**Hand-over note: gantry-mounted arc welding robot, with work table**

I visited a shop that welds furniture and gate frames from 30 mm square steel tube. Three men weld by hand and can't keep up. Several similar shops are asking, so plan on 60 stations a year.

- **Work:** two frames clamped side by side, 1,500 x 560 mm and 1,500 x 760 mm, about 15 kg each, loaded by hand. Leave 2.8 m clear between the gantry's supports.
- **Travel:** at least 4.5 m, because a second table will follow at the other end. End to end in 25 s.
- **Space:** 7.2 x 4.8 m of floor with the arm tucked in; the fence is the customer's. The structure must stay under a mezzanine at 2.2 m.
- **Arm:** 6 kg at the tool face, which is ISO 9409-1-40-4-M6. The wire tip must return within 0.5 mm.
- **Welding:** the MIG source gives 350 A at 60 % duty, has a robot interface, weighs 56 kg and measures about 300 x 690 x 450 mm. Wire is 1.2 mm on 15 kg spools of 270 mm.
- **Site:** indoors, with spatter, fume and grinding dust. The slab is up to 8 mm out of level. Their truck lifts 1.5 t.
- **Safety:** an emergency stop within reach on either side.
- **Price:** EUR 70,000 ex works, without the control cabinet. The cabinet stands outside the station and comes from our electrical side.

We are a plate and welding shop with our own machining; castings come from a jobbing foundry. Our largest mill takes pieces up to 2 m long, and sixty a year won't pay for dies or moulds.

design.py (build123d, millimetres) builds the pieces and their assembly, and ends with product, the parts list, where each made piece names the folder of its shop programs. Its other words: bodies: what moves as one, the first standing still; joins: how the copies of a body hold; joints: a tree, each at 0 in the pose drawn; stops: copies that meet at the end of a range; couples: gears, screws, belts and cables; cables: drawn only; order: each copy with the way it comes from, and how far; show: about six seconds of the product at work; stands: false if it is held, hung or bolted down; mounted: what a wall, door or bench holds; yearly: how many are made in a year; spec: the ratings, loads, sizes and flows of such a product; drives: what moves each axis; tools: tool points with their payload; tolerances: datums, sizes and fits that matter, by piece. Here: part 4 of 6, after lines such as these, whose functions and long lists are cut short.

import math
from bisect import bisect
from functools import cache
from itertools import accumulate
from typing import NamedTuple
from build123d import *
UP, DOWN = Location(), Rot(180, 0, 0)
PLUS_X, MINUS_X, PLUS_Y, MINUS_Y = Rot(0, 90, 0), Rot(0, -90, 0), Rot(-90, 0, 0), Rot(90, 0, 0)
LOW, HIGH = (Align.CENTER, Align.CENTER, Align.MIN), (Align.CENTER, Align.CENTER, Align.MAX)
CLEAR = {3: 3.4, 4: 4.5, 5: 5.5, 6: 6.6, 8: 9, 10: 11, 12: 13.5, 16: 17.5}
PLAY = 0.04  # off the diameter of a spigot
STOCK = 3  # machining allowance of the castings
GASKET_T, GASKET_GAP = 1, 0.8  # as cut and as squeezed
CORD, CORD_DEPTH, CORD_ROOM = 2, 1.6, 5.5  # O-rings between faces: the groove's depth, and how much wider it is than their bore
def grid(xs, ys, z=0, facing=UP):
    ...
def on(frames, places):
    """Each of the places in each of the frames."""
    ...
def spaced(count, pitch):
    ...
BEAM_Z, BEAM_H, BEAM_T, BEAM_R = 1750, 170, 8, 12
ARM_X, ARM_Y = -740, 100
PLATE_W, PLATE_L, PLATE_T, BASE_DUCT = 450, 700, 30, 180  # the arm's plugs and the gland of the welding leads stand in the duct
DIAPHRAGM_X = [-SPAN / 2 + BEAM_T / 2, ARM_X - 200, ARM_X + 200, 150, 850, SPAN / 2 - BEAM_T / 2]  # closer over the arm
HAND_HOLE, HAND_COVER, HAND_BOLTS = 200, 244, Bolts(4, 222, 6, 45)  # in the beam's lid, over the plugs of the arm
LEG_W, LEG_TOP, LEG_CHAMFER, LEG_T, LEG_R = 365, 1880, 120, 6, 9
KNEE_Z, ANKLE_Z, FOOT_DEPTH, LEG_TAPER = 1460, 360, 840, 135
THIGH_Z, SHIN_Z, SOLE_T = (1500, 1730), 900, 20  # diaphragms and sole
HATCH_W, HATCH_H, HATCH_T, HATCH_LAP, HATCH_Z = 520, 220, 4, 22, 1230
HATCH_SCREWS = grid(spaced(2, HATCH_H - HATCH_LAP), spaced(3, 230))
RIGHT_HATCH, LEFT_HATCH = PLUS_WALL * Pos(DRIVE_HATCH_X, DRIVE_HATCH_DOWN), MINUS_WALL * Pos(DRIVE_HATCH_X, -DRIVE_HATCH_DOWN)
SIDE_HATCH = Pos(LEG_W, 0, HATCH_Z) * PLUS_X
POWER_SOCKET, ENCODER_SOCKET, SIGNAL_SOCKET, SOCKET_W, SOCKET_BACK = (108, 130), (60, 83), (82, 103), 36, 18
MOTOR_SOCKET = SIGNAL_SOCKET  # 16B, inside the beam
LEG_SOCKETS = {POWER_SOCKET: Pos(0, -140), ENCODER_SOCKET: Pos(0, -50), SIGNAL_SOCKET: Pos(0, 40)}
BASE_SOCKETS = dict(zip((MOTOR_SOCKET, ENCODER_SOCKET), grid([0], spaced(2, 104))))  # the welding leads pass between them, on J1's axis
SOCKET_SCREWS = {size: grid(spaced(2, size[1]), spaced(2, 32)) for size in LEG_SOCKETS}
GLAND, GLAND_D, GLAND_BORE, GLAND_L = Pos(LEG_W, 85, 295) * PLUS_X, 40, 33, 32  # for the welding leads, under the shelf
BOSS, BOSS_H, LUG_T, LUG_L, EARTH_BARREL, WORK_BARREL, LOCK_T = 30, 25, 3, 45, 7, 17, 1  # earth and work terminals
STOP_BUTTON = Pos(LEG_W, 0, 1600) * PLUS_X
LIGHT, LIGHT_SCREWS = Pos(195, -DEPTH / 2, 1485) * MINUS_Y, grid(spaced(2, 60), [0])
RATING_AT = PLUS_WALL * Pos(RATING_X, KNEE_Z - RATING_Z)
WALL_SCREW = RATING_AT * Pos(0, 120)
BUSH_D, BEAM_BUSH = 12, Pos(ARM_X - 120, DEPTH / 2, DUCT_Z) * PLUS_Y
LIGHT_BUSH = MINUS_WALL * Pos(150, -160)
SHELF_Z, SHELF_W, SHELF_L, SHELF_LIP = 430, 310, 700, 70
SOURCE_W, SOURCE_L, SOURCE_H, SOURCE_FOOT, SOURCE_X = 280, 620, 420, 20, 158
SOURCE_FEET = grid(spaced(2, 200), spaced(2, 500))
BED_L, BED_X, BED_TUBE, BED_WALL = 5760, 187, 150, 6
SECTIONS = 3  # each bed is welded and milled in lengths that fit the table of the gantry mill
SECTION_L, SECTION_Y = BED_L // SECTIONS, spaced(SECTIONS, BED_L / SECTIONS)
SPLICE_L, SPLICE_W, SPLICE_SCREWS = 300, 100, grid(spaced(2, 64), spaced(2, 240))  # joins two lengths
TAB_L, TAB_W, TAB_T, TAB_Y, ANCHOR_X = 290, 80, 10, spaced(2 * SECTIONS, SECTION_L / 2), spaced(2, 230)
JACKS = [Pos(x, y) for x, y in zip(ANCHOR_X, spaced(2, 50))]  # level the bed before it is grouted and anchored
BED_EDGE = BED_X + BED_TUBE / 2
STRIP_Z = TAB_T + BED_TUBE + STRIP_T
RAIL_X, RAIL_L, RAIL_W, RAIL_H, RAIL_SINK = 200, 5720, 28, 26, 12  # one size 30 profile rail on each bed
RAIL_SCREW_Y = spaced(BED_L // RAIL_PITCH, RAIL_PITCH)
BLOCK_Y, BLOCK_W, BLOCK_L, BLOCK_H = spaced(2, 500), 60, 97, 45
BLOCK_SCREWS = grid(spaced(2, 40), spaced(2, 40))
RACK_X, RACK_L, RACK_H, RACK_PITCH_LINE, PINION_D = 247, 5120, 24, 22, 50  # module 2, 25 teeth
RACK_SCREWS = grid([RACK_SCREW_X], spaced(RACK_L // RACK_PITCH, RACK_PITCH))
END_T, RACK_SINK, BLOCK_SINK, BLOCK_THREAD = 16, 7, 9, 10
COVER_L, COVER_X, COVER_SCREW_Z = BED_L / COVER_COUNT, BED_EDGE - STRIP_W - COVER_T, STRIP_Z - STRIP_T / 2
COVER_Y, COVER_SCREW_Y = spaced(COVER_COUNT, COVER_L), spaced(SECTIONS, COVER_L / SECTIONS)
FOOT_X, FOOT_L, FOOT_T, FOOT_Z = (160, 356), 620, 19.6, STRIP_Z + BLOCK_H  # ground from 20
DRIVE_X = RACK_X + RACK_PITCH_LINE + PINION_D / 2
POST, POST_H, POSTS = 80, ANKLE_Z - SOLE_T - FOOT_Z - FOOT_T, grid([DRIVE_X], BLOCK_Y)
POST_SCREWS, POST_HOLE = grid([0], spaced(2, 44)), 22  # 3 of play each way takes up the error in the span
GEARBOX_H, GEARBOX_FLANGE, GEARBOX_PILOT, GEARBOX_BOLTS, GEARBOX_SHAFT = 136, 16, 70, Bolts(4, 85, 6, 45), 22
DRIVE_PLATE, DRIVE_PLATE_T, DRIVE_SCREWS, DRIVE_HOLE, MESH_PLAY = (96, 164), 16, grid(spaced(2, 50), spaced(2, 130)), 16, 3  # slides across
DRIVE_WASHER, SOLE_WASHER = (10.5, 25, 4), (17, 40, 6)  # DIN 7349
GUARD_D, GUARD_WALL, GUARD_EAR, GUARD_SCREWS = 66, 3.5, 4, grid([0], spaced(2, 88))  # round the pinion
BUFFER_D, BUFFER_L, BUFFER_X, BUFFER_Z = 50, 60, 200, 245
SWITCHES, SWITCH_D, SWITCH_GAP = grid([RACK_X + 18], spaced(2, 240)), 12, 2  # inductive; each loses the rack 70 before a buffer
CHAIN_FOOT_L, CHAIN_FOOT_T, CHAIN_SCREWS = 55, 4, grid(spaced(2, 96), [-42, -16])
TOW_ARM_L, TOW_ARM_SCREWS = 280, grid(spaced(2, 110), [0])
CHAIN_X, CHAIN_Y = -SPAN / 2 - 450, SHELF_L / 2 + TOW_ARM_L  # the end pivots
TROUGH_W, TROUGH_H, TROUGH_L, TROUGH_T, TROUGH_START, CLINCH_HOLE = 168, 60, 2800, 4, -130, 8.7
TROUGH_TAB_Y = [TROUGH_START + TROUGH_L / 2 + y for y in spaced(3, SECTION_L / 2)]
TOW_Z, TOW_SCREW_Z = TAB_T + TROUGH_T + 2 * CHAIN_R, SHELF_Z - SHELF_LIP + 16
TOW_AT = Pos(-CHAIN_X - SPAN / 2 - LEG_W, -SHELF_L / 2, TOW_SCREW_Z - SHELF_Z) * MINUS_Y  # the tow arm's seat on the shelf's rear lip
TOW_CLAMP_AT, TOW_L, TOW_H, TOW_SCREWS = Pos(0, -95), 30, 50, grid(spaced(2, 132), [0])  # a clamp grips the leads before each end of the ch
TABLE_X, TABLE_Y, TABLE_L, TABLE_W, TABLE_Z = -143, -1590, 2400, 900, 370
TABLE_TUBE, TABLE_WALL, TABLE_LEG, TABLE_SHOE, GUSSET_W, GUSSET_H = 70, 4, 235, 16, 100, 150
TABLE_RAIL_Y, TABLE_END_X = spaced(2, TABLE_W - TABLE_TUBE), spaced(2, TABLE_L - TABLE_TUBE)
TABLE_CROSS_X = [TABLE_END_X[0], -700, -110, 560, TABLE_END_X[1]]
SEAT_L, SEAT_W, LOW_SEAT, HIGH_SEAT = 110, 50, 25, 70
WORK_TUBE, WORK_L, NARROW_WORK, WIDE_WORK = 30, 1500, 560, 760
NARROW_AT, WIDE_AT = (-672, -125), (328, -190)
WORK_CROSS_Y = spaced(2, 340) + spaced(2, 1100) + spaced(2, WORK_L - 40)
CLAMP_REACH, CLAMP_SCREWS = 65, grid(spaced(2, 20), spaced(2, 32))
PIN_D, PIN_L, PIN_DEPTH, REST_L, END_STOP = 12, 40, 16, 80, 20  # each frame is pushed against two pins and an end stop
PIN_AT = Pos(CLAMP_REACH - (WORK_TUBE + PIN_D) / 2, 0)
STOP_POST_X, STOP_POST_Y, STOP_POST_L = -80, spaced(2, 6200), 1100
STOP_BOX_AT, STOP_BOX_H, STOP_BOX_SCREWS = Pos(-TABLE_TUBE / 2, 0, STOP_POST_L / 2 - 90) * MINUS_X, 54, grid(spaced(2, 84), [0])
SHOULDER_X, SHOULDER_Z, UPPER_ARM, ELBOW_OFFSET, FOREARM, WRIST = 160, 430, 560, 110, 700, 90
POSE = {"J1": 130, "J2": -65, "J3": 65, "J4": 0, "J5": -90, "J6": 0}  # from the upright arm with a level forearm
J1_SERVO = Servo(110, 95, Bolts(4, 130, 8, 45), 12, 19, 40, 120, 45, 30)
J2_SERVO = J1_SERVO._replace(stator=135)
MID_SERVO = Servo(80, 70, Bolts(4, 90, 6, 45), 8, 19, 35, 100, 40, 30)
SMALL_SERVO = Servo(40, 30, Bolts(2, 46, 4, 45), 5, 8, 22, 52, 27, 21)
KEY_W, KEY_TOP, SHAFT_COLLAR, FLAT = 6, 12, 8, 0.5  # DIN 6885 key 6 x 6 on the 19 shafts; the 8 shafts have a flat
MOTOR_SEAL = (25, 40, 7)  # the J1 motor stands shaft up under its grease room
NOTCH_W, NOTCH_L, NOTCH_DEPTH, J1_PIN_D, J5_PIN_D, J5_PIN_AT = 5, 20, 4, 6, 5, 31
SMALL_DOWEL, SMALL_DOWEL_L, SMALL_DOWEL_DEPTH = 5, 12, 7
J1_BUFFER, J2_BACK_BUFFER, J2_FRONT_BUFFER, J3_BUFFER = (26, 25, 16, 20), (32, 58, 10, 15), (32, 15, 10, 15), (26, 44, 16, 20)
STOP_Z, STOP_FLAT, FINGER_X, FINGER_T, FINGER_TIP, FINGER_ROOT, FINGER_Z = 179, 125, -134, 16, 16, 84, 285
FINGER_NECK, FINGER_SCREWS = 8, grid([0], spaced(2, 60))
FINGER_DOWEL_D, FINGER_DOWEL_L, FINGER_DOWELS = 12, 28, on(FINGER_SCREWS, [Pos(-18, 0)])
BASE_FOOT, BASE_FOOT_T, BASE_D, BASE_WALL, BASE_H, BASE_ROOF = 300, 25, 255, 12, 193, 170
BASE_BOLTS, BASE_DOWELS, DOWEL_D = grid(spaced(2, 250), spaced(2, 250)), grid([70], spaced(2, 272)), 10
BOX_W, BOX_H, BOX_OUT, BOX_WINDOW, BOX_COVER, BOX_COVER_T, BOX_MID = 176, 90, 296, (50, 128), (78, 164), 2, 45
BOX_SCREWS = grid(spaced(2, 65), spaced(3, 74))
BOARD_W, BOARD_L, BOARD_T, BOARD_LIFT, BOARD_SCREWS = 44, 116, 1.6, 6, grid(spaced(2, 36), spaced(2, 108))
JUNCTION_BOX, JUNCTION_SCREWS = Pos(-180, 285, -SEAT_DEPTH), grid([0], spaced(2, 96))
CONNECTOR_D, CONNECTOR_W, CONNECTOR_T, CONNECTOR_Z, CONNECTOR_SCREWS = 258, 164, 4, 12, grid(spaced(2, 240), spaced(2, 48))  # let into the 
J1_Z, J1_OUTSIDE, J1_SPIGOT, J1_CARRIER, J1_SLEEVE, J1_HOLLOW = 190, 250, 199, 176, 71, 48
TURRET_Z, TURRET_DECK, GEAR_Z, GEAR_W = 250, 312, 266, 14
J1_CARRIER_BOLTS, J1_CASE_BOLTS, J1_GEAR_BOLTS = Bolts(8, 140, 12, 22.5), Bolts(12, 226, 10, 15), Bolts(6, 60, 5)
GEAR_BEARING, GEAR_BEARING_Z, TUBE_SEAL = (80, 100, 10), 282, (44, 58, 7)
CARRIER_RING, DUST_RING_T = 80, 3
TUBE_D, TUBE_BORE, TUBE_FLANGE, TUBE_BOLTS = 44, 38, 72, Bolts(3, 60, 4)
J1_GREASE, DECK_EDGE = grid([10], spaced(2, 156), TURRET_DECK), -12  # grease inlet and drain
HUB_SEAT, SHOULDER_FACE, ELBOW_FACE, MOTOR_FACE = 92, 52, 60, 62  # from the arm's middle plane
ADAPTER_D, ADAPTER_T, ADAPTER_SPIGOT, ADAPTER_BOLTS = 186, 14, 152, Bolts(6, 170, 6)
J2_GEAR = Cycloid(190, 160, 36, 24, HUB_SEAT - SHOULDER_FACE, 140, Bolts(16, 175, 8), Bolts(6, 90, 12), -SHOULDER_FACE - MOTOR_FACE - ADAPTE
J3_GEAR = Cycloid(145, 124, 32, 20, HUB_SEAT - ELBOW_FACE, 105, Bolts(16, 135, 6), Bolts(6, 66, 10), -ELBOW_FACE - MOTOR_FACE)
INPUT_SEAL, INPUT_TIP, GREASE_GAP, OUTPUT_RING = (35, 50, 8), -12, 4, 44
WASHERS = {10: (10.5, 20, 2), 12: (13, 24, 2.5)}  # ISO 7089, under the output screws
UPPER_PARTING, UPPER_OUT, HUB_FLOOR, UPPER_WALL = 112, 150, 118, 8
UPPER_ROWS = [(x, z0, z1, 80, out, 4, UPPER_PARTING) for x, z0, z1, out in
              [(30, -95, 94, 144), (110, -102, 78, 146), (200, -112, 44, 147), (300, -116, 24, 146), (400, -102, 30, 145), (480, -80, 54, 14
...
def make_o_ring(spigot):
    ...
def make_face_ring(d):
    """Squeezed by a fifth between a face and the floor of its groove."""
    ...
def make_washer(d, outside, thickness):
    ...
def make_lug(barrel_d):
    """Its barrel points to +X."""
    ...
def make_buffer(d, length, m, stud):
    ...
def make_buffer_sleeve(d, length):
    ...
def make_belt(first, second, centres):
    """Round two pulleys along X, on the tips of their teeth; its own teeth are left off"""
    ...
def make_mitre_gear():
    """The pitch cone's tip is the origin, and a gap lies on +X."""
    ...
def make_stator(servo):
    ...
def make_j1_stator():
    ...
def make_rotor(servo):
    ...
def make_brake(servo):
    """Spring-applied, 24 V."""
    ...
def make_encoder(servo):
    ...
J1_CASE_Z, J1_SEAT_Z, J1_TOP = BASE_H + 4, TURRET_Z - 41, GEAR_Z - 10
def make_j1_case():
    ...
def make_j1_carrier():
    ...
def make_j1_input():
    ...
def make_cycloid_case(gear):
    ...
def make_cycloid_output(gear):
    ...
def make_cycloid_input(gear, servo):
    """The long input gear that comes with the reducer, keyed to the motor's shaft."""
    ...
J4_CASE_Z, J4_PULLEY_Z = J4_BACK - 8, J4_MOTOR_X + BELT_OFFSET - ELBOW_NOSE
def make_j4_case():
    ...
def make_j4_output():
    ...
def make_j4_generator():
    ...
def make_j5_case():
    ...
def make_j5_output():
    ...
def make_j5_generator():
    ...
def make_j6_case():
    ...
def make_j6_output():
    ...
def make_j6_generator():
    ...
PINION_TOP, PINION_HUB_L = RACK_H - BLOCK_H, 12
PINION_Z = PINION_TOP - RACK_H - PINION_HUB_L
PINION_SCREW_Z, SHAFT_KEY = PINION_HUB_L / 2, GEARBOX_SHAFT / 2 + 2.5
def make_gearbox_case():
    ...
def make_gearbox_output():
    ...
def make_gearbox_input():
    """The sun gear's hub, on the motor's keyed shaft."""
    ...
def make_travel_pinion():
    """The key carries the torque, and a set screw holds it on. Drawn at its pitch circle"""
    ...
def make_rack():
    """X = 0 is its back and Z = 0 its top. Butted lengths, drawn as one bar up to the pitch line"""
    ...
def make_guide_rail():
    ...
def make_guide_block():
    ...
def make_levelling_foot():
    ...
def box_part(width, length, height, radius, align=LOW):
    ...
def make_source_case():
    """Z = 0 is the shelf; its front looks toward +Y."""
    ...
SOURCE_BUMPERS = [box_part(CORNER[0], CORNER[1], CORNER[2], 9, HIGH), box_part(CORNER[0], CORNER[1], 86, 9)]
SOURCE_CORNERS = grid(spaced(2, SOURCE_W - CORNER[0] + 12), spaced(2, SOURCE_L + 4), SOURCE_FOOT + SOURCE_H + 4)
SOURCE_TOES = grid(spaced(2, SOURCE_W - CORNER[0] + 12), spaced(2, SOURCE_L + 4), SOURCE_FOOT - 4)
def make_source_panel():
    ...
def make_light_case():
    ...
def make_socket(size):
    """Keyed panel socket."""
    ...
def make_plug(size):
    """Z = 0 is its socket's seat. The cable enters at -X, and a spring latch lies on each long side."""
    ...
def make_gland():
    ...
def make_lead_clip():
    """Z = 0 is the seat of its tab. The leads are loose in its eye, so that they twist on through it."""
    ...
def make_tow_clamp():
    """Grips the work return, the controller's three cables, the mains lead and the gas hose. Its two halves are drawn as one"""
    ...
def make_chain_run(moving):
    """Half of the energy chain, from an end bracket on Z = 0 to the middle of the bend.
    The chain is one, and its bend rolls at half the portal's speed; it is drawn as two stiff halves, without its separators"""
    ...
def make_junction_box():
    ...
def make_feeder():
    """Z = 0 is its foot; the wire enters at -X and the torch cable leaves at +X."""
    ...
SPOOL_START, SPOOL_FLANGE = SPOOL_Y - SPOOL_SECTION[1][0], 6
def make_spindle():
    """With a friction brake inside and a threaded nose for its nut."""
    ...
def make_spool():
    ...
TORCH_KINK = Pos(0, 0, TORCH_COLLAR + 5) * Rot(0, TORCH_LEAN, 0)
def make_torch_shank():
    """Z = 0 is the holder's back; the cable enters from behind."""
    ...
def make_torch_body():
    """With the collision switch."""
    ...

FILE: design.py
NECK_BEND_R = 160
NECK_START = (TORCH_KINK * Pos(0, 0, TORCH_BODY_L)).position
NECK_END = NECK_START + Vector(1 - math.cos(math.radians(TORCH_LEAN)), 0, math.sin(math.radians(TORCH_LEAN))) * NECK_BEND_R
NOZZLE_L = 62


def make_torch_neck():
    """Swan neck with gas nozzle and contact tip."""
    with BuildPart() as part:
        with BuildLine() as path:
            TangentArc(NECK_START, NECK_END, tangent=Plane(TORCH_KINK).z_dir)
        with BuildSketch(Plane(NECK_START, z_dir=Plane(TORCH_KINK).z_dir)):
            Circle(7)
        sweep(path=path.line)
        with Locations((NECK_END.X, 0, 0)):
            add(round_part(NECK_END.Z, [(14, TORCH_TIP - NOZZLE_L), (17, TORCH_TIP)], [(0, TORCH_TIP - 20), (13, TORCH_TIP)]))
            add(round_part(TORCH_TIP - 21, [(6, TORCH_TIP - 2), (1.2, TORCH_TIP + 12)]))
    return part.part


CLAMP_H = 84


def make_toggle_clamp():
    """Reaches toward +X, shut past centre on a 30 mm tube. Its links are drawn as one"""
    with BuildPart() as part:
        Box(36, 44, 3, align=LOW)
        with BuildSketch(Plane.XZ) as side:
            Polygon((-18, 0), (18, 0), (14, 42), (CLAMP_REACH + 10, 42), (CLAMP_REACH + 10, 56), (10, 56), (5, CLAMP_H), (-7, CLAMP_H), (-16, 50), align=None)
            fillet([v for v in side.vertices() if v.Y > 1], 3)
        extrude(amount=7, both=True)
        with Locations(*[Pos(x, 0, z) * PLUS_Y for x, z in [(-8, 14), (6, 49), (-2, 72)]]):
            Cylinder(4, 19)  # pivots
        with Locations((CLAMP_REACH, 0, 0)):
            add(round_part(WORK_TUBE, [(18, WORK_TUBE + 7), (8, 70)]))
        cut(hole(CLEAR[5], 3), on(Pos(0, 0, 3), CLAMP_SCREWS))
    return part.part


def make_work(width):
    """A frame of square tube, tacked and ready for welding."""
    half = (width - WORK_TUBE) / 2
    with BuildPart() as part:
        with Locations(*grid([-half, half], [0], facing=PLUS_Y)):
            Box(WORK_TUBE, WORK_TUBE, WORK_L)
        Box(WORK_TUBE, WORK_L - 20, WORK_TUBE)
        with Locations(*grid([0], WORK_CROSS_Y)):
            Box(width - 2, WORK_TUBE, WORK_TUBE)
            Box(width - 2 * WORK_TUBE, WORK_TUBE - 4, WORK_TUBE - 4, mode=Mode.SUBTRACT)
        with Locations(*grid([-half, half], [0], facing=PLUS_Y)):
            Box(WORK_TUBE - 4, WORK_TUBE - 4, WORK_L, mode=Mode.SUBTRACT)
        Box(WORK_TUBE - 4, WORK_L - 40, WORK_TUBE - 4, mode=Mode.SUBTRACT)
    return part.part


# ================================================================ places of the copies
def upright(x, y, z):
    """A plate that was drawn flat, stood across the portal."""
    return Pos(x, y, z) * Rot(0, 0, 90) * MINUS_Y


BED_TABS = on(LEGS, grid([BED_X], TAB_Y))
SPLICES = on(LEGS, grid([BED_EDGE], spaced(SECTIONS - 1, SECTION_L), TAB_T + BED_TUBE / 2, PLUS_X))
BED_ENDS = on(LEGS, [Pos(0, -BED_L / 2) * MINUS_Y, Pos(0, BED_L / 2 + END_T) * MINUS_Y])
BUFFERS = on(LEGS, [Pos(BUFFER_X, -BED_L / 2, BUFFER_Z) * PLUS_Y, Pos(BUFFER_X, BED_L / 2, BUFFER_Z) * MINUS_Y])
RAILS = on(LEGS, [Pos(RAIL_X, 0, STRIP_Z)])
BLOCKS = on(RAILS, grid([0], BLOCK_Y))
RACKS = on(LEGS, [Pos(RACK_X, 0, STRIP_Z + RACK_H)])
RAIL_COVERS = on(LEGS, grid([0], COVER_Y))
FEET = on(LEGS, [Pos(0, 0, FOOT_Z + FOOT_T)])
GEARBOXES = on(FEET, [Pos(DRIVE_X, 0, -FOOT_T)])
GUARDS = on(GEARBOXES, [Pos(0, 0, -DRIVE_PLATE_T)])
DRIVE_SEATS = on(on(FEET, [Pos(DRIVE_X, 0)]), DRIVE_SCREWS)
FOOT_POSTS = on(FEET, on(POSTS, [Pos(0, 0, POST_H)]))
POST_SEATS = on(on(FOOT_POSTS, [Pos(0, 0, -POST_H - FOOT_T) * DOWN]), POST_SCREWS)
LEG_HATCHES = on(RIGHT, [RIGHT_HATCH, SIDE_HATCH]) + on(LEFT, [LEFT_HATCH, SIDE_HATCH])
PLUG_HATCH = LEG_HATCHES[3] * Pos(0, 0, HATCH_T)
BEAM_COVER = Pos(ARM_X, ARM_Y, BEAM_Z + BEAM_H)
SHELF = LEFT * Pos(LEG_W, 0, SHELF_Z)
SOURCE = SHELF * Pos(SOURCE_X, 0)
TROUGH = Pos(CHAIN_X, CHAIN_Y, TAB_T)
TROUGH_TABS = on(Pos(CHAIN_X, CHAIN_Y), grid([0], TROUGH_TAB_Y))
TROUGH_NUTS = on(on(TROUGH, CHAIN_SCREWS + on(TOW_CLAMP_AT, TOW_SCREWS)), [DOWN])
CHAIN_ENDS = [Pos(CHAIN_X, CHAIN_Y, TOW_Z), TROUGH * Pos(0, 0, TROUGH_T)]
MOVING_END, FIXED_END = CHAIN_ENDS
TOW_CLAMPS = on(CHAIN_ENDS, [TOW_CLAMP_AT])
LEG_PLUGS = {size: PLUG_HATCH * place * Rot(0, 0, 180) for size, place in LEG_SOCKETS.items()}
RATING = LEFT * RATING_AT
ARM_PLATE = Pos(ARM_X, ARM_Y, BEAM_Z - PLATE_T)
DIAPHRAGMS = [upright(x - BEAM_T / 2, 0, BEAM_Z + BEAM_H / 2) for x in DIAPHRAGM_X]
THIGHS = on(LEGS, [Pos(0, 0, z) for z in THIGH_Z])

TABLE_LEGS = on(TABLE, grid(TABLE_END_X, TABLE_RAIL_Y, -TABLE_TUBE))
TABLE_SHOES = on(TABLE_LEGS, [Pos(0, 0, -TABLE_LEG)])
GUSSETS = [leg * Rot(0, 0, 180 * (k > 1)) * Pos(TABLE_TUBE / 2, 0) * MINUS_Y for k, leg in enumerate(TABLE_LEGS)]
TABLE_CAPS = on(TABLE, grid([-TABLE_L / 2], TABLE_RAIL_Y, -TABLE_TUBE / 2, MINUS_X) + grid([TABLE_L / 2], TABLE_RAIL_Y, -TABLE_TUBE / 2, PLUS_X))
STOP_POSTS = on(LEGS, grid([STOP_POST_X], STOP_POST_Y))
STOP_TUBES = on(STOP_POSTS, [Pos(0, 0, TAB_T + STOP_POST_L / 2)])
STOP_BOXES = on(STOP_TUBES, [STOP_BOX_AT])
GRIP_X = (NARROW_WORK - WORK_TUBE) / 2 + CLAMP_REACH
LOW_SEATS = on(TABLE, grid([NARROW_AT[0] - GRIP_X], TABLE_RAIL_Y, LOW_SEAT) + grid([NARROW_AT[0] + GRIP_X], TABLE_RAIL_Y, LOW_SEAT, Rot(0, 0, 180)))
HIGH_SEATS = on(TABLE, grid([WIDE_AT[0] + CLAMP_REACH], TABLE_RAIL_Y, HIGH_SEAT, Rot(0, 0, 180)))
CLAMPS = LOW_SEATS + HIGH_SEATS
RESTS = on(TABLE * Pos(WIDE_AT[0], 0), grid(spaced(2, WIDE_WORK - WORK_TUBE), TABLE_RAIL_Y, HIGH_SEAT))
WORK_PINS = on(LOW_SEATS[:2] + HIGH_SEATS, [PIN_AT * Pos(0, 0, -PIN_DEPTH)])
LOW_STOP = TABLE * Pos(NARROW_AT[0] - NARROW_WORK / 4, NARROW_AT[1] + WORK_CROSS_Y[3] - WORK_TUBE / 2)
HIGH_STOP = TABLE * Pos(TABLE_CROSS_X[3], WIDE_AT[1] + WORK_CROSS_Y[3] - WORK_TUBE / 2)
# the portal's earth, behind the plug hatch, and the work return, on the table's leg
TERMINALS = [LEFT * Pos(LEG_W - LEG_T - BOSS / 2, 0, HATCH_Z - 130) * Rot(0, 0, -90), TABLE_SHOES[0] * Pos(0, -(TABLE_TUBE + BOSS) / 2, BOSS_H + 10) * Rot(0, 0, -90)]

IN_GROOVE = Pos(0, 0, -CORD_DEPTH / 2)
BASE_COVER = BASE * BOX_FRONT
BOARD = BASE_COVER * Pos(0, 0, -BOARD_LIFT) * DOWN
CONNECTORS = BASE * CONNECTORS_AT
ARM_SOCKETS = {size: CONNECTORS * Pos(0, 0, CONNECTOR_T) * place for size, place in BASE_SOCKETS.items()}
GLANDS = [LEFT * GLAND, CONNECTORS * Pos(0, 0, CONNECTOR_T), TURRET * LEAD_GLAND_AT]
GLAND_NUTS = [gland * Pos(0, 0, -wall - 6) for gland, wall in zip(GLANDS, (LEG_T, CONNECTOR_T, LEAD_BRACKET_T))]
FINGER, WIRE_GUIDE = TURRET * FINGER_AT, TURRET * WIRE_GUIDE_AT
LEAD_CLIP = FINGER * LEAD_CLIP_AT
J1_MOTOR, J2, J3, J4 = TURRET * J1_MOTOR_AT, TURRET * J2_AT, ELBOW * J3_AT, ELBOW * J4_AT
J1_PLUGS = J1_MOTOR * Rot(0, 0, -90)
J2_SHAFT, J3_SHAFT = J2 * Rot(0, 0, -90), J3 * Rot(0, 0, 180)
J2_MOTOR = J2_SHAFT * Pos(0, 0, J2_GEAR.motor_z)
MID_MOTORS = on(GEARBOXES, [Pos(0, 0, GEARBOX_H) * Rot(0, 0, -90) * DOWN]) + [J3_SHAFT * Pos(0, 0, J3_GEAR.motor_z)]  # travel, travel, J3
SMALL_MOTORS = [ELBOW * J4_MOTOR_AT] + on(FORE, [at * Rot(0, 0, 180) for at in WRIST_MOTORS_AT])  # J4, J5, J6
MOTOR_PLATES = on(FORE, WRIST_MOTORS_AT)
SMALL_PLUGS = [motor * Rot(0, 0, angle) for motor, angle in zip(SMALL_MOTORS, (180, -90, -90))]
HUB_SEATS = on(UPPER, [Pos(x, -HUB_FLOOR, 0) * MINUS_Y for x, *_ in HUBS])
OUTPUT_FACES = on(UPPER, [Pos(x, -HUB_SEAT, 0) * MINUS_Y for x, *_ in HUBS])
ARM_WINDOWS = on(UPPER, [Pos(x, -UPPER_ROWS[0][3], z) * PLUS_Y for x, z in UPPER_WINDOWS])
HUB_CAPS = on(HUB_SEATS, [Pos(0, 0, UPPER_OUT - HUB_FLOOR)])

SLEEVE = FORE * Pos(ELBOW_NOSE, 0, 0) * PLUS_X
COLLARS = on(SLEEVE, [Pos(0, 0, WAIST_Z[1] - COLLAR_W), Pos(0, 0, WAIST_Z[1]) * DOWN])
FAR_CHEEK, NEAR_CHEEK = on(FORE, CHEEKS)
J5_CASE = FORE * Pos(FOREARM, 0, 0) * MINUS_Y
J5, TRUNNION, J6 = HAND * MINUS_Y, HAND * PLUS_Y, HAND * PLUS_X
J6_INPUT = J6 * Rot(0, 0, 180 / MITRE_TEETH)
FLANGE = J6 * Rot(0, 0, POSE["J6"])
HOLDER = FLANGE * Pos(0, 0, WRIST + INSULATOR_T)
HOLDER_SEATS = on(HOLDER, FLANGE_BOLTS.at(HOLDER_T - HOLDER_SINK))
TORCH = HOLDER * Pos(TORCH_OFFSET, 0)
SMALL_DOWELS = on([SLEEVE * Pos(0, 0, SLEEVE_END) * SLEEVE_DOWEL, *on(HOLDER * Pos(0, 0, HOLDER_T), STALK_DOWELS), TORCH * Pos(0, 0, TORCH_SEAT) * TORCH_PIN], [Pos(0, 0, -SMALL_DOWEL_L / 2)])
PULLEYS = on(SMALL_MOTORS, [Pos(0, 0, BELT_OFFSET)]) + on([J5_CASE, TRUNNION], [Pos(0, 0, BELT_Y) * DOWN])
J4_PULLEY = J4 * Pos(0, 0, J4_PULLEY_Z) * DOWN
FEEDER_PAD = ELBOW * Pos(*FEEDER_AT, FEEDER_Z)
FEEDER, FEEDER_SEATS = FEEDER_PAD * Pos(0, 0, -FEEDER_PAD_T) * DOWN, on(FEEDER_PAD * Pos(0, 0, BRACKET_T), FEEDER_FEET)
SPINDLE = TURRET * SPINDLE_AT
SPOOL = SPINDLE * Pos(0, 0, SPOOL_START)

CAP, BUTTON, SET = "ISO4762", "ISO7380", "ISO4026"
# name: standard, size, length, the body that carries it, places
SCREWS = {
    "Jack screw": (SET, 12, 25, "floor", on(on(BED_TABS, JACKS), [Pos(0, 0, 25)])),
    "Trough jack screw": (SET, 12, 25, "floor", on(on(TROUGH_TABS, JACKS), [Pos(0, 0, 25)])),
    "Post jack screw": (SET, 12, 25, "floor", on(on(STOP_POSTS, JACKS), [Pos(0, 0, 25)])),
    "Stop box screw": (CAP, 4, 8, "floor", on(STOP_BOXES, on(Pos(0, 0, 4), STOP_BOX_SCREWS))),
    "Splice screw": (CAP, 10, 20, "floor", on(on(SPLICES, SPLICE_SCREWS), [Pos(0, 0, TAB_T)])),
    "Rail screw": (CAP, 8, 30, "floor", on(RAILS, grid([0], RAIL_SCREW_Y, RAIL_H - RAIL_SINK))),
    "Rack screw": (CAP, 6, 30, "floor", on(on(RACKS, [Pos(0, 0, -RACK_SINK)]), RACK_SCREWS)),
    "Rail cover screw": (BUTTON, 6, 16, "floor", on(RAIL_COVERS, grid([COVER_X], COVER_SCREW_Y, COVER_SCREW_Z, MINUS_X))),
    "Clamp screw": (CAP, 5, 12, "floor", on(CLAMPS, on(Pos(0, 0, 3), CLAMP_SCREWS))),
    "Work terminal screw": (CAP, 10, 20, "floor", [TERMINALS[1] * Pos(0, 0, LUG_T + LOCK_T)]),
    "Earth screw": (CAP, 10, 20, "portal", [TERMINALS[0] * Pos(0, 0, LUG_T + LOCK_T)]),
    "Block screw": (CAP, 8, 20, "portal", on(BLOCKS, on(Pos(0, 0, BLOCK_H + FOOT_T - BLOCK_SINK), BLOCK_SCREWS))),
    "Guard screw": (CAP, 5, 12, "portal", on(on(GUARDS, GUARD_SCREWS), [Pos(0, 0, -GUARD_EAR) * DOWN])),
    "Gearbox screw": (CAP, 6, 30, "portal", on(GEARBOXES, GEARBOX_BOLTS.at(GEARBOX_FLANGE))),
    "Drive plate screw": (CAP, 10, 40, "portal", on(DRIVE_SEATS, [Pos(0, 0, DRIVE_WASHER[2])])),
    "Mesh screw": (SET, 8, 20, "portal", on(GEARBOXES, [Pos(MID_SERVO.square / 2 + 20, 0, FOOT_T / 2) * PLUS_X])),
    "Travel motor screw": (CAP, 6, 20, "portal", on(MID_MOTORS[:2], MID_SERVO.bolts.at(-MID_SERVO.flange, DOWN))),
    "Sole screw": (CAP, 16, 55, "portal", on(POST_SEATS, [Pos(0, 0, SOLE_WASHER[2])])),
    "Hatch screw": (BUTTON, 6, 10, "portal", on(LEG_HATCHES, on(Pos(0, 0, HATCH_T), HATCH_SCREWS))),
    "Wall screw": (BUTTON, 6, 10, "portal", [LEFT * WALL_SCREW]),
    "Beam cover screw": (BUTTON, 6, 10, "portal", on(BEAM_COVER, HAND_BOLTS.at(HATCH_T))),
    "Socket screw": (CAP, 4, 8, "portal", [p for size, place in LEG_SOCKETS.items() for p in on(PLUG_HATCH * place * Pos(0, 0, 4), SOCKET_SCREWS[size])]),
    "Tow arm screw, thread lock": (CAP, 8, 14, "portal", on(SHELF * TOW_AT * Pos(0, 0, LEG_T), TOW_ARM_SCREWS)),
    "End bracket screw, thread lock": (CAP, 6, 14, None, on(CHAIN_ENDS, on(Pos(0, 0, CHAIN_FOOT_T), CHAIN_SCREWS))),
    "Tow clamp screw": (CAP, 6, 60, None, on(TOW_CLAMPS, on(Pos(0, 0, TOW_H), TOW_SCREWS))),
    "Source screw": (CAP, 8, 20, "portal", on(on(SOURCE * Pos(0, 0, -LEG_T), SOURCE_FEET), [DOWN])),
    "Light screw": (CAP, 5, 10, "portal", on(RIGHT * LIGHT * Pos(0, 0, 4), LIGHT_SCREWS)),
    "Junction screw": (CAP, 5, 16, "portal", on(ARM_PLATE * JUNCTION_BOX * DOWN * Pos(0, 0, 4), JUNCTION_SCREWS)),
    "Base screw": (CAP, 16, 50, "portal", on(BASE * Pos(0, 0, BASE_FOOT_T), BASE_BOLTS)),
    "Base cover screw": (BUTTON, 4, 8, "portal", on(BASE_COVER * Pos(0, 0, BOX_COVER_T), BOX_SCREWS)),
    "Board screw": (CAP, 3, 6, "portal", on(BOARD * Pos(0, 0, BOARD_T), BOARD_SCREWS)),
    "Connector plate screw": (CAP, 4, 10, "portal", on(CONNECTORS * Pos(0, 0, CONNECTOR_T), CONNECTOR_SCREWS)),
    "Arm socket screw": (CAP, 4, 8, "portal", [p for size, place in ARM_SOCKETS.items() for p in on(place * Pos(0, 0, 4), SOCKET_SCREWS[size])]),
    "J1 vent plug": (SET, 10, 12, "portal", [BASE * J1_VENT]),
    "Tube screw": (CAP, 4, 16, "portal", on(BASE, TUBE_BOLTS.at(BASE_ROOF - 5, DOWN))),
    "J1 carrier screw": (CAP, 12, 40, "portal", on(BASE, J1_CARRIER_BOLTS.at(BASE_ROOF, DOWN))),
    "J1 case screw": (CAP, 10, 60, "turret", on(TURRET, J1_CASE_BOLTS.at(J1_SEAT_Z, DOWN))),
    "Centre gear screw": (CAP, 5, 20, "J1 input", on(TURRET, J1_GEAR_BOLTS.at(GEAR_BEARING_Z + GEAR_BEARING[2] - GEAR_SINK))),
    "J1 motor screw": (CAP, 8, 25, "turret", on(J1_MOTOR, J1_SERVO.bolts.at(-J1_SERVO.flange, DOWN))),
    "J1 pinion screw": (BUTTON, 6, 25, "J1 rotor", [J1_MOTOR * Pos(0, 0, SHAFT_COLLAR + PINION_L + 3)]),
    "J1 grease plug": (SET, 8, 10, "turret", on(TURRET, J1_GREASE)),
    "J2 grease plug": (SET, 8, 10, "turret", [TURRET * J2_VENT]),
    "J2 case screw": (CAP, 8, 40, "turret", on(J2, J2_GEAR.case_bolts.at(J2_GEAR.flange))),
    "Adapter screw": (CAP, 6, 20, "turret", on(TURRET * ADAPTER_AT, ADAPTER_BOLTS.at(ADAPTER_T - 7))),
    "J2 motor screw": (CAP, 8, 30, "turret", on(J2_MOTOR, J2_SERVO.bolts.at(-J2_SERVO.flange, DOWN))),
    "J2 draw screw": (CAP, 6, 90, "J2 rotor", [J2 * Pos(0, 0, INPUT_TIP + 1)]),
    "Spool bracket screw": (CAP, 8, 25, "turret", on(TURRET * Pos(0, 0, TURRET_DECK + SPOOL_BRACKET_T), SPOOL_BOLTS)),
    "Spindle screw": (CAP, 6, 16, "turret", on(SPINDLE, SPINDLE_BOLTS.at(6))),
    "Finger screw": (CAP, 10, 35, "turret", on(FINGER * Pos(0, 0, FINGER_T), FINGER_SCREWS)),
    "Lead clip screw, thread lock": (CAP, 8, 16, "turret", [LEAD_CLIP * Pos(0, 0, 2 * CLIP_T)]),
    "Lead bracket screw": (CAP, 8, 20, "turret", on(TURRET * Pos(0, 0, TURRET_DECK + LEAD_BRACKET_T), LEAD_BOLTS)),
    "Wire guide screw": (CAP, 6, 14, "turret", on(WIRE_GUIDE * Pos(0, 0, BRACKET_T), WIRE_GUIDE_SCREWS)),
    "J2 output screw": (CAP, 12, 45, "upper arm", on(HUB_SEATS[0], J2_GEAR.output_bolts.at(WASHERS[12][2]))),
    "J3 output screw": (CAP, 10, 40, "upper arm", on(HUB_SEATS[1], J3_GEAR.output_bolts.at(WASHERS[10][2]))),
    "Hub grease plug": (SET, 10, 12, "upper arm", on(HUB_SEATS, [Pos(0, 0, STOCK)])),
    "Cap screw": (CAP, 4, 12, "upper arm", [p for cap, hub in zip(HUB_CAPS, HUBS) for p in on(cap, cap_bolts(hub[1]).at(CAP_SEAT))]),
    "J3 case screw": (CAP, 6, 35, "elbow", on(J3, J3_GEAR.case_bolts.at(J3_GEAR.flange))),
    "J3 motor screw": (CAP, 6, 18, "elbow", on(MID_MOTORS[2], MID_SERVO.bolts.at(-MID_SERVO.flange, DOWN))),
    "J3 draw screw": (CAP, 6, 90, "J3 rotor", [J3 * Pos(0, 0, INPUT_TIP + 1)]),
    "J3 grease plug": (SET, 8, 10, "elbow", [ELBOW * J3_VENT]),
    "Fixture plug": (SET, 6, 6, "elbow", on(ELBOW, FIXTURE_HOLES)),
    "J4 case screw": (CAP, 3, 16, "elbow", on(J4, J4_CASE_BOLTS.at(J4_CASE_Z, DOWN))),
    "J4 ring screw": (CAP, 4, 45, "elbow", on(J4, J4_RING_BOLTS.at(J4_RING_Z + J4_RING_T - RING_SINK))),
    "J4 motor screw": (CAP, 4, 10, "elbow", on(SMALL_MOTORS[0], SMALL_SERVO.bolts.at(-SMALL_SERVO.flange, DOWN))),
    "J4 bracket screw": (CAP, 4, 12, "elbow", on(J3 * Pos(0, 0, J4_BRACKET_T), J4_BRACKET_SCREWS)),
    "Service cover screw": (CAP, 4, 12, "elbow", on(J3 * Pos(0, 0, GASKET_GAP + CAP_SEAT), SERVICE_SCREWS)),
    "Feeder bracket screw": (CAP, 6, 16, "elbow", on(ELBOW * FEEDER_SIDE * Pos(0, 0, BRACKET_T), FEEDER_BOLTS)),
    "Feeder screw": (CAP, 6, 20, "elbow", on(FEEDER_SEATS, [Pos(0, 0, BUSH_T)])),
    "J4 output screw": (CAP, 4, 40, "forearm", on(SLEEVE, J4_OUTPUT_BOLTS.at(SLEEVE_FLOOR + GUIDE_FLANGE_T))),
    "Forearm screw": (CAP, 5, 30, "forearm", on(SLEEVE, FOREARM_BOLTS.at(SLEEVE_SEAT, DOWN))),
    "Collar screw": (CAP, 6, 35, "forearm", on(COLLARS[0], COLLAR_SCREWS)),
    "J5 case screw": (CAP, 4, 16, "forearm", on(J5_CASE, J5_CASE_BOLTS.at(CHEEK_FACE))),
    "Wrist motor screw": (CAP, 4, 10, "forearm", on(MOTOR_PLATES, SMALL_SERVO.bolts.at(-SMALL_SERVO.flange, DOWN))),
    "Motor plate screw": (CAP, 4, 10, "forearm", on(MOTOR_PLATES, on(Pos(0, 0, MOTOR_PLATE_T), MOTOR_PLATE_SCREWS))),
    "Wrist cover screw": (CAP, 4, 16, "forearm", on([FAR_CHEEK, NEAR_CHEEK], on(Pos(0, 0, GASKET_GAP + WRIST_COVER_SEAT), WRIST_COVER_SCREWS))),
    "J5 output screw": (CAP, 4, 16, "wrist", on(J5, J5_OUTPUT_BOLTS.at(WRIST_WALL, DOWN))),
    "Trunnion screw": (CAP, 4, 30, "wrist", on(TRUNNION, TRUNNION_BOLTS.at(TRUNNION_FACE))),
    "J6 case screw": (CAP, 3, 16, "wrist", on(J6, J6_CASE_BOLTS.at(WRIST_FACE + J6_FLANGE_T))),
    "Flange screw": (CAP, 5, 14, "tool", on(FLANGE * Pos(0, 0, WRIST - FLANGE_SINK), J6_OUTPUT_BOLTS)),
    "Holder screw": (CAP, 6, 16, "tool", on(HOLDER_SEATS, [Pos(0, 0, BUSH_T)])),
    "Stalk screw": (CAP, 6, 25, "tool", on(on(HOLDER, STALK_SCREWS), [DOWN])),
    "Torch clamp screw": (CAP, 6, 25, "tool", [HOLDER * EYE_SCREW]),
    # set screws on flats; each belongs to its shaft's body
    "Pinion set screw": (SET, 6, 10, None, on(GEARBOXES, [Pos(GEARBOX_SHAFT / 2 - FLAT + 10, 0, PINION_Z + PINION_SCREW_Z) * PLUS_X])),
    "Pulley set screw": (SET, 3, 6, None, on(PULLEYS, [Pos(SMALL_SERVO.shaft / 2 - FLAT + 6, 0, 0) * PLUS_X])),
    "J4 pulley set screw": (SET, 3, 5, "J4 input", [J4_PULLEY * Pos(J4_SHAFT / 2 - FLAT + 5, 0, 0) * PLUS_X]),
    "Mitre set screw": (SET, 3, 6, None, on([TRUNNION, J6_INPUT], [Pos(4 - FLAT + 6, 0, MITRE_SCREW_Z) * PLUS_X])),
}


def copies(piece, places):
    return [place * piece for place in places]


def screws(name):
    return copies(make_screw(*SCREWS[name][:3]), SCREWS[name][4])


if __name__ == "__main__":
    assembly = Compound(children=[
        *copies(make_floor_tab(), BED_TABS + TROUGH_TABS + STOP_POSTS),  # Floor tab
        *copies(make_bed_tube(), on(LEGS, grid([BED_X], SECTION_Y, TAB_T + BED_TUBE / 2))),  # Bed tube
        *copies(make_bed_splice(), SPLICES),  # Bed splice
        *copies(make_rail_strip(), on(LEGS, grid([0], SECTION_Y, STRIP_Z))),  # Rail strip
        *copies(make_bed_end_plate(), BED_ENDS),  # Bed end plate
        *copies(make_buffer(BUFFER_D, BUFFER_L, 8, TAB_T), BUFFERS),  # Buffer
        *copies(make_guide_rail(), RAILS),  # Guide rail
        *copies(make_guide_block(), BLOCKS),  # Guide block
        *copies(make_rack(), RACKS),  # Rack
        *copies(make_rail_cover(), RAIL_COVERS),  # Rail cover
        *copies(make_foot_plate(), FEET),  # Foot plate
        *copies(make_foot_post(), FOOT_POSTS),  # Foot post
        *copies(make_washer(*SOLE_WASHER), POST_SEATS),  # Sole washer
        *copies(make_drive_plate(), GEARBOXES),  # Drive plate
        *copies(make_washer(*DRIVE_WASHER), DRIVE_SEATS),  # Drive washer
        *copies(make_gearbox_case(), GEARBOXES),  # Gearbox case
        *copies(make_gearbox_output(), GEARBOXES),  # Gearbox output
        *copies(make_gearbox_input(), MID_MOTORS[:2]),  # Gearbox input
        *copies(make_travel_pinion(), on(GEARBOXES, [Pos(0, 0, PINION_Z)])),  # Travel pinion
        *copies(make_pinion_guard(), GUARDS),  # Pinion guard
        *copies(round_part(SWITCH_GAP + PINION_TOP - FOOT_T, [(SWITCH_D, 0), (17, 4), (SWITCH_D, 14)]), on(FEET, SWITCHES)),  # Limit switch
        *copies(make_leg_inner_wall(), LEGS),  # Leg inner wall
        *copies(make_leg_outer_wall(), LEGS),  # Leg outer wall
        RIGHT * make_leg_front_wall(),  # Leg front wall-1
        RIGHT * make_leg_rear_wall(),  # Leg rear wall-1
        LEFT * make_left_front_wall(),  # Left front wall-1
        LEFT * make_left_rear_wall(),  # Left rear wall-1
        *copies(make_thigh_diaphragm(), THIGHS),  # Thigh diaphragm
        *copies(make_shin_diaphragm(), on(LEGS, [Pos(0, 0, SHIN_Z)])),  # Shin diaphragm
        *copies(make_leg_sole(), on(LEGS, [Pos(0, 0, ANKLE_Z - SOLE_T)])),  # Leg sole
        *copies(make_hatch(), LEG_HATCHES[:3]),  # Hatch
        LEG_HATCHES[3] * make_plug_hatch(),  # Plug hatch-1
        PLUG_HATCH * LEG_SOCKETS[POWER_SOCKET] * make_socket(POWER_SOCKET),  # Power socket-1
        PLUG_HATCH * LEG_SOCKETS[ENCODER_SOCKET] * make_socket(ENCODER_SOCKET),  # Encoder socket-1
        PLUG_HATCH * LEG_SOCKETS[SIGNAL_SOCKET] * make_socket(SIGNAL_SOCKET),  # Signal socket-1
        *copies(make_gland(), GLANDS),  # Gland
        *copies(make_nut(GLAND_D, 50, 6), GLAND_NUTS),  # Gland nut
        RIGHT * GLAND * round_part(-LEG_T, [(GLAND_D + 0.4, 0), (GLAND_D + 6, 2)], [(GLAND_D - 4, 0), (0, 2)]),  # Leg plug-1
        *copies(make_terminal_boss(), TERMINALS),  # Terminal boss
        TERMINALS[0] * make_lug(EARTH_BARREL),  # Earth lug-1
        TERMINALS[1] * make_lug(WORK_BARREL),  # Cable lug-1
        *copies(make_washer(10.5, 18, LOCK_T), on(TERMINALS, [Pos(0, 0, LUG_T)])),  # Lock washer
        *copies(round_part(-45, [(22, 0), (30, 10), (20, 16), (40, 28)], edge=2), on(LEGS, [STOP_BUTTON])),  # Stop button
        *copies(make_nut(22, 30, 6), on(LEGS, [STOP_BUTTON * Pos(0, 0, -LEG_T - 6)])),  # Stop button nut
        *copies(round_part(-LEG_T, [(BUSH_D, 0), (16, 2)], [(8, 2)]), on(LEGS, [LIGHT_BUSH]) + [BEAM_BUSH]),  # Cable bush
        RATING * make_rating_plate(),  # Rating plate-1
        RIGHT * LIGHT * make_light_case(),  # Work light-1

        RIGHT * LIGHT * Pos(0, -75, 60) * box_part(156, 111, 3, 1),  # Light glass-1
        SHELF * make_source_shelf(),  # Source shelf-1
        MOVING_END * make_tow_arm(),  # Tow arm-1
        TROUGH * make_chain_trough(),  # Chain trough-1
        *copies(round_part(-0.9, [(CLINCH_HOLE, 0), (11, 4)], [(6, 4)]), TROUGH_NUTS),  # Trough nut
        FIXED_END * make_chain_run(False),  # Energy chain fixed run-1
        MOVING_END * make_chain_run(True),  # Energy chain moving run-1
        *copies(make_tow_clamp(), TOW_CLAMPS),  # Tow clamp
        SOURCE * make_source_case(),  # Source case-1
        *copies(SOURCE_BUMPERS[0], on(SOURCE, SOURCE_CORNERS)),  # Source corner
        *copies(SOURCE_BUMPERS[1], on(SOURCE, SOURCE_TOES)),  # Source toe
        SOURCE * Pos(0, SOURCE_L / 2, SOURCE_H - 70) * PLUS_Y * make_source_panel(),  # Source panel-1
        make_beam_channel(),  # Beam channel-1
        Pos(0, 0, BEAM_Z + BEAM_H - BEAM_T) * make_beam_lid(),  # Beam lid-1
        BEAM_COVER * make_beam_cover(),  # Beam cover-1
        *copies(make_beam_diaphragm(), DIAPHRAGMS),  # Beam diaphragm
        ARM_PLATE * make_arm_plate(),  # Arm plate-1
        ARM_PLATE * JUNCTION_BOX * DOWN * make_junction_box(),  # Junction box-1
        BASE * make_base(),  # Base-1
        *copies(round_part(0, [(DOWEL_D, 24)], edge=0.6), on(BASE * Pos(0, 0, -12), BASE_DOWELS)),  # Base dowel
        BASE_COVER * make_base_cover(),  # Base cover-1
        *copies(round_part(0, [(4.2, BOARD_LIFT + BOX_COVER_T)], [(3, BOARD_LIFT + BOX_COVER_T)]), on(BASE_COVER * Pos(0, 0, BOX_COVER_T) * DOWN, BOARD_SCREWS)),  # Standoff
        BOARD * make_battery_board(),  # Battery board-1
        CONNECTORS * make_connector_plate(),  # Connector plate-1
        ARM_SOCKETS[MOTOR_SOCKET] * make_socket(MOTOR_SOCKET),  # Motor socket-1
        ARM_SOCKETS[ENCODER_SOCKET] * make_socket(ENCODER_SOCKET),  # Encoder socket-2
        ARM_SOCKETS[MOTOR_SOCKET] * make_plug(MOTOR_SOCKET),  # Motor plug-1
        ARM_SOCKETS[ENCODER_SOCKET] * make_plug(ENCODER_SOCKET),  # Encoder plug-1
        LEG_PLUGS[POWER_SOCKET] * make_plug(POWER_SOCKET),  # Power plug-1
        LEG_PLUGS[ENCODER_SOCKET] * make_plug(ENCODER_SOCKET),  # Encoder plug-2
        LEG_PLUGS[SIGNAL_SOCKET] * make_plug(SIGNAL_SOCKET),  # Signal plug-1
        BASE * J1_STOP * make_j1_stop_pin(),  # J1 stop pin-1
        BASE * J1_STOP * make_buffer_sleeve(*J1_BUFFER[:2]),  # J1 buffer-1
        BASE * Pos(0, 0, BASE_ROOF) * make_cable_tube(),  # Cable tube-1
        BASE * make_j1_carrier(),  # J1 carrier-1
        TURRET * make_j1_case(),  # J1 case-1
        TURRET * make_j1_input(),  # J1 input-1
        TURRET * Pos(0, 0, TURRET_Z + 6) * make_o_ring(J1_SPIGOT),  # J1 O-ring-1
        BASE * Pos(0, 0, BASE_H) * make_j1_dust_ring(),  # J1 dust ring-1
        BASE * Pos(0, 0, BASE_ROOF) * DOWN * IN_GROOVE * make_face_ring(TUBE_D),  # Tube O-ring-1
        BASE * Pos(0, 0, J1_Z) * DOWN * IN_GROOVE * make_face_ring(CARRIER_RING),  # Carrier O-ring-1
        J1_MOTOR * DOWN * IN_GROOVE * make_face_ring(J1_SERVO.pilot),  # Motor O-ring-1
        *copies(make_face_ring(OUTPUT_RING), on(OUTPUT_FACES, [IN_GROOVE])),  # Output O-ring
        *copies(make_washer(6.2, 11, 1), on([J2, J3], [Pos(0, 0, INPUT_TIP)])),  # Seal washer
        TURRET * Pos(0, 0, GEAR_Z) * make_centre_gear(),  # Centre gear-1
        TURRET * Pos(0, 0, GEAR_BEARING_Z) * make_floating_bearing(GEAR_BEARING, True),  # Gear bearing inner-1
        TURRET * Pos(0, 0, GEAR_BEARING_Z) * make_floating_bearing(GEAR_BEARING, False),  # Gear bearing outer-1
        TURRET * Pos(0, 0, GEAR_BEARING_Z + GEAR_BEARING[2] + 2 + TUBE_SEAL[2]) * DOWN * make_lip_seal(TUBE_SEAL),  # Tube seal-1
        TURRET * make_turret(),  # Turret-1
        FINGER * make_stop_finger(),  # Stop finger-1
        *copies(round_part(0, [(FINGER_DOWEL_D, FINGER_DOWEL_L)], edge=0.6), on(FINGER * Pos(0, 0, FINGER_T - FINGER_DOWEL_L), FINGER_DOWELS)),  # Finger dowel
        TURRET * J2_STOPS[0] * make_buffer(*J2_BACK_BUFFER),  # J2 back buffer-1
        TURRET * J2_STOPS[1] * make_buffer(*J2_FRONT_BUFFER),  # J2 front buffer-1
        TURRET * make_lead_bracket(),  # Lead bracket-1
        LEAD_CLIP * make_lead_clip(),  # Lead clip-1
        J1_MOTOR * make_j1_stator(),  # J1 stator-1
        J1_MOTOR * Pos(0, 0, J1_SERVO.flange / 3 - MOTOR_SEAL[2]) * make_lip_seal(MOTOR_SEAL),  # Motor seal-1
        J1_MOTOR * make_rotor(J1_SERVO),  # J1 rotor-1
        J1_PLUGS * make_brake(J1_SERVO),  # J1 brake-1
        J1_PLUGS * make_encoder(J1_SERVO),  # J1 encoder-1
        J1_MOTOR * Pos(0, 0, SHAFT_COLLAR) * make_j1_pinion(),  # J1 pinion-1
        J1_MOTOR * Pos(0, 0, SHAFT_COLLAR + PINION_L) * make_washer(CLEAR[6], 28, 3),  # Pinion washer-1
        J2 * make_cycloid_case(J2_GEAR),  # J2 case-1
        UPPER * Pos(0, -SHOULDER_FACE, 0) * MINUS_Y * make_cycloid_output(J2_GEAR),  # J2 output-1
        J2_SHAFT * make_cycloid_input(J2_GEAR, J2_SERVO),  # J2 input-1
        J2 * Pos(0, 0, -8) * make_o_ring(J2_GEAR.spigot),  # J2 O-ring-1
        J2 * Pos(0, 0, -J2_GEAR.spigot_length - GREASE_GAP - INPUT_SEAL[2]) * make_lip_seal(INPUT_SEAL),  # Input seal-1
        TURRET * ADAPTER_AT * make_j2_adapter(),  # J2 adapter-1
        J2_MOTOR * make_stator(J2_SERVO),  # J2 stator-1
        J2_MOTOR * make_rotor(J2_SERVO),  # J2 rotor-1
        J2_MOTOR * make_brake(J2_SERVO),  # J2 brake-1
        J2_MOTOR * make_encoder(J2_SERVO),  # J2 encoder-1
        UPPER * make_upper_arm(),  # Upper arm-1
        *copies(make_washer(*WASHERS[12]), on(HUB_SEATS[0], J2_GEAR.output_bolts.at(0))),  # J2 washer
        *copies(make_washer(*WASHERS[10]), on(HUB_SEATS[1], J3_GEAR.output_bolts.at(0))),  # J3 washer
        *copies(round_part(-UPPER_WALL, [(WINDOW_D + 1, 0), (WINDOW_D + 8, 1.5)], [(22, 1.5)]), ARM_WINDOWS),  # Arm grommet
        HUB_CAPS[0] * make_shoulder_cap(),  # Shoulder cap-1
        HUB_CAPS[1] * make_elbow_cap(),  # Elbow cap-1
        J3 * make_cycloid_case(J3_GEAR),  # J3 case-1
        UPPER * Pos(UPPER_ARM, -ELBOW_FACE, 0) * MINUS_Y * make_cycloid_output(J3_GEAR),  # J3 output-1
        J3_SHAFT * make_cycloid_input(J3_GEAR, MID_SERVO),  # J3 input-1
        J3 * Pos(0, 0, -8) * make_o_ring(J3_GEAR.spigot),  # J3 O-ring-1
        J3 * Pos(0, 0, -J3_GEAR.spigot_length - GREASE_GAP - INPUT_SEAL[2]) * make_lip_seal(INPUT_SEAL),  # Input seal-2
        *copies(make_stator(MID_SERVO), MID_MOTORS),  # Mid stator
        *copies(make_rotor(MID_SERVO), MID_MOTORS),  # Mid rotor
        *copies(make_brake(MID_SERVO), MID_MOTORS),  # Mid brake
        *copies(make_encoder(MID_SERVO), MID_MOTORS),  # Mid encoder
        ELBOW * make_elbow_housing(),  # Elbow housing-1
        ELBOW * J3_STOP * make_j3_stop_pin(),  # J3 stop pin-1
        ELBOW * J3_STOP * make_buffer_sleeve(*J3_BUFFER[:2]),  # J3 buffer-1
        ELBOW * PLUS_Y * HARNESS_HOLE * round_part(GROMMET_Y[0], [(HARNESS_D, GROMMET_Y[1]), (HARNESS_D + 6, GROMMET_Y[1] + 3)], [(GROMMET_BORE, GROMMET_Y[1] + 3)], 1),  # Harness grommet-1
        J3 * make_service_gasket(),  # Service gasket-1
        J3 * Pos(0, 0, GASKET_GAP) * make_service_cover(),  # Service cover-1
        ELBOW * make_j4_bracket(),  # J4 bracket-1
        *copies(make_stator(SMALL_SERVO), SMALL_MOTORS),  # Small stator
        *copies(make_rotor(SMALL_SERVO), SMALL_MOTORS),  # Small rotor
        *copies(make_brake(SMALL_SERVO), SMALL_MOTORS),  # Small brake
        *copies(make_encoder(SMALL_SERVO), SMALL_PLUGS),  # Small encoder
        *copies(make_small_pulley(), PULLEYS),  # Small pulley
        J4_PULLEY * make_large_pulley(),  # Large pulley-1
        J4 * Pos(0, 0, J4_PULLEY_Z) * make_belt(LARGE_PULLEY, SMALL_PULLEY, J4_CENTRES),  # J4 belt-1
        J4 * make_j4_case(),  # J4 case-1
        SLEEVE * make_j4_output(),  # J4 output-1
        J4 * make_j4_generator(),  # J4 wave generator-1
        J4 * make_j4_housing(),  # J4 housing-1
        J4 * Pos(0, 0, J4_BEARING_Z) * make_bearing(J4_BEARING, True),  # J4 bearing inner-1
        J4 * Pos(0, 0, J4_BEARING_Z) * make_bearing(J4_BEARING, False),  # J4 bearing outer-1
        J4 * Pos(0, 0, J4_RING_Z) * make_j4_clamp_ring(),  # J4 clamp ring-1
        J4 * Pos(0, 0, J4_RING_Z + J4_RING_T) * DOWN * make_lip_seal(J4_SEAL),  # J4 seal-1
        SLEEVE * make_j4_sleeve(),  # J4 sleeve-1
        SLEEVE * make_j4_cable_guide(),  # J4 cable guide-1
        *copies(make_cable_collar(), COLLARS),  # Cable collar
        *copies(make_nut(6, 10, 5.2), on(COLLARS[1], COLLAR_SCREWS)),  # Collar nut
        *copies(round_part(0, [(SMALL_DOWEL, SMALL_DOWEL_L)], edge=0.5), SMALL_DOWELS),  # Small dowel
        FORE * make_forearm(),  # Forearm-1
        FORE * Pos(FORK_ROOT, 0, 0) * PLUS_X * round_part(-FOREARM_WALL, [(FORK_HOLE, 0), (FORK_HOLE + 6, 2)], [(FORK_HOLE - 5, 0), (0, 2)]),  # Fork plug-1
        FORE * J5_PIN * round_part(-8, [(J5_PIN_D, 0), (J5_PIN_D + 4, 2)]),  # Mastering plug-1
        *copies(make_motor_plate(), MOTOR_PLATES),  # Motor plate
        MOTOR_PLATES[0] * Pos(0, 0, BELT_OFFSET) * make_belt(SMALL_PULLEY, SMALL_PULLEY, FOREARM - J5_MOTOR_X),  # J5 belt-1
        MOTOR_PLATES[1] * Pos(0, 0, BELT_OFFSET) * make_belt(SMALL_PULLEY, SMALL_PULLEY, FOREARM - J6_MOTOR_X),  # J6 belt-1
        *copies(make_wrist_gasket(), [FAR_CHEEK, NEAR_CHEEK]),  # Wrist gasket
        *copies(make_wrist_cover(), on([FAR_CHEEK, NEAR_CHEEK], [Pos(0, 0, GASKET_GAP)])),  # Wrist cover
        J5_CASE * make_j5_case(),  # J5 case-1
        J5 * make_j5_output(),  # J5 output-1
        J5_CASE * make_j5_generator(),  # J5 wave generator-1
        HAND * make_wrist_body(),  # Wrist body-1
        TRUNNION * make_trunnion(),  # Trunnion-1
        TRUNNION * Pos(0, 0, WRIST_BEARING_Z) * make_floating_bearing(WRIST_BEARING, True),  # Wrist bearing inner-1
        TRUNNION * Pos(0, 0, WRIST_BEARING_Z) * make_floating_bearing(WRIST_BEARING, False),  # Wrist bearing outer-1
        *copies(make_bearing(SHAFT_BEARING, True), on(TRUNNION, [Pos(0, 0, z) for z in SHAFT_BEARINGS_Z])),  # Shaft bearing inner
        *copies(make_bearing(SHAFT_BEARING, False), on(TRUNNION, [Pos(0, 0, z) for z in SHAFT_BEARINGS_Z])),  # Shaft bearing outer
        TRUNNION * Pos(0, 0, SHAFT_BEARINGS_Z[0] + SHAFT_BEARING[2]) * make_bearing_spacer(),  # Bearing spacer-1
        TRUNNION * make_cross_shaft(),  # Cross shaft-1
        *copies(make_mitre_gear(), [TRUNNION, J6_INPUT]),  # Mitre gear
        J6 * make_j6_case(),  # J6 case-1
        FLANGE * make_j6_output(),  # J6 output-1
        J6_INPUT * make_j6_generator(),  # J6 wave generator-1
        FLANGE * make_tool_flange(),  # Tool flange-1
        FLANGE * Pos(0, 0, WRIST - 6) * FLANGE_DOWEL * round_part(0, [(6 - PLAY / 2, 16)], edge=0.6),  # Tool dowel-1
        FLANGE * Pos(0, 0, WRIST) * make_insulator(),  # Insulator-1
        HOLDER * make_torch_holder(),  # Torch holder-1
        HOLDER * make_torch_clamp(),  # Torch clamp-1
        *copies(round_part(-3.5, [(BUSH_SLEEVE, 0), (BUSH_FLANGE, BUSH_T)], [(6.2, BUSH_T)]), HOLDER_SEATS + FEEDER_SEATS),  # Insulating bush
        TORCH * make_torch_shank(),  # Torch shank-1
        TORCH * make_torch_body(),  # Torch body-1
        TORCH * make_torch_neck(),  # Torch neck-1
        ELBOW * make_feeder_bracket(),  # Feeder bracket-1
        FEEDER_PAD * make_feeder_pad(),  # Feeder pad-1
        FEEDER * make_feeder(),  # Wire feeder-1
        TURRET * make_spool_bracket(),  # Spool bracket-1
        WIRE_GUIDE * make_wire_guide(),  # Wire guide-1
        WIRE_GUIDE * WIRE_INLET * round_part(-BRACKET_T - 3, [(12, 0), (17, 6), (12, WIRE_INLET_L)], [(8, -BRACKET_T), (2, 8), (5, WIRE_INLET_L)], 1),  # Conduit inlet-1
        SPINDLE * make_spindle(),  # Spool spindle-1
        SPOOL * make_spool(),  # Spool-1
        SPOOL * round_part(SPOOL_FLANGE, [(SPOOL_D - 16, SPOOL_W - SPOOL_FLANGE)], [(140, SPOOL_W - SPOOL_FLANGE)]),  # Welding wire-1
        SPOOL * round_part(SPOOL_W, [(76, SPOOL_W + 12)], [(36, SPOOL_W + 12)], 2),  # Spool nut-1
        *copies(make_table_rail(), on(TABLE, grid([0], TABLE_RAIL_Y, -TABLE_TUBE / 2, PLUS_X))),  # Table rail
        *copies(make_table_crossbar(), on(TABLE, grid(TABLE_CROSS_X, [0], -TABLE_TUBE / 2, PLUS_Y))),  # Table crossbar
        *copies(make_table_leg(), on(TABLE_LEGS, [Pos(0, 0, -TABLE_LEG / 2)])),  # Table leg
        *copies(make_table_shoe(), TABLE_SHOES),  # Table shoe
        *copies(make_levelling_foot(), on(TABLE_SHOES, [Pos(0, 0, -TABLE_SHOE)])),  # Levelling foot
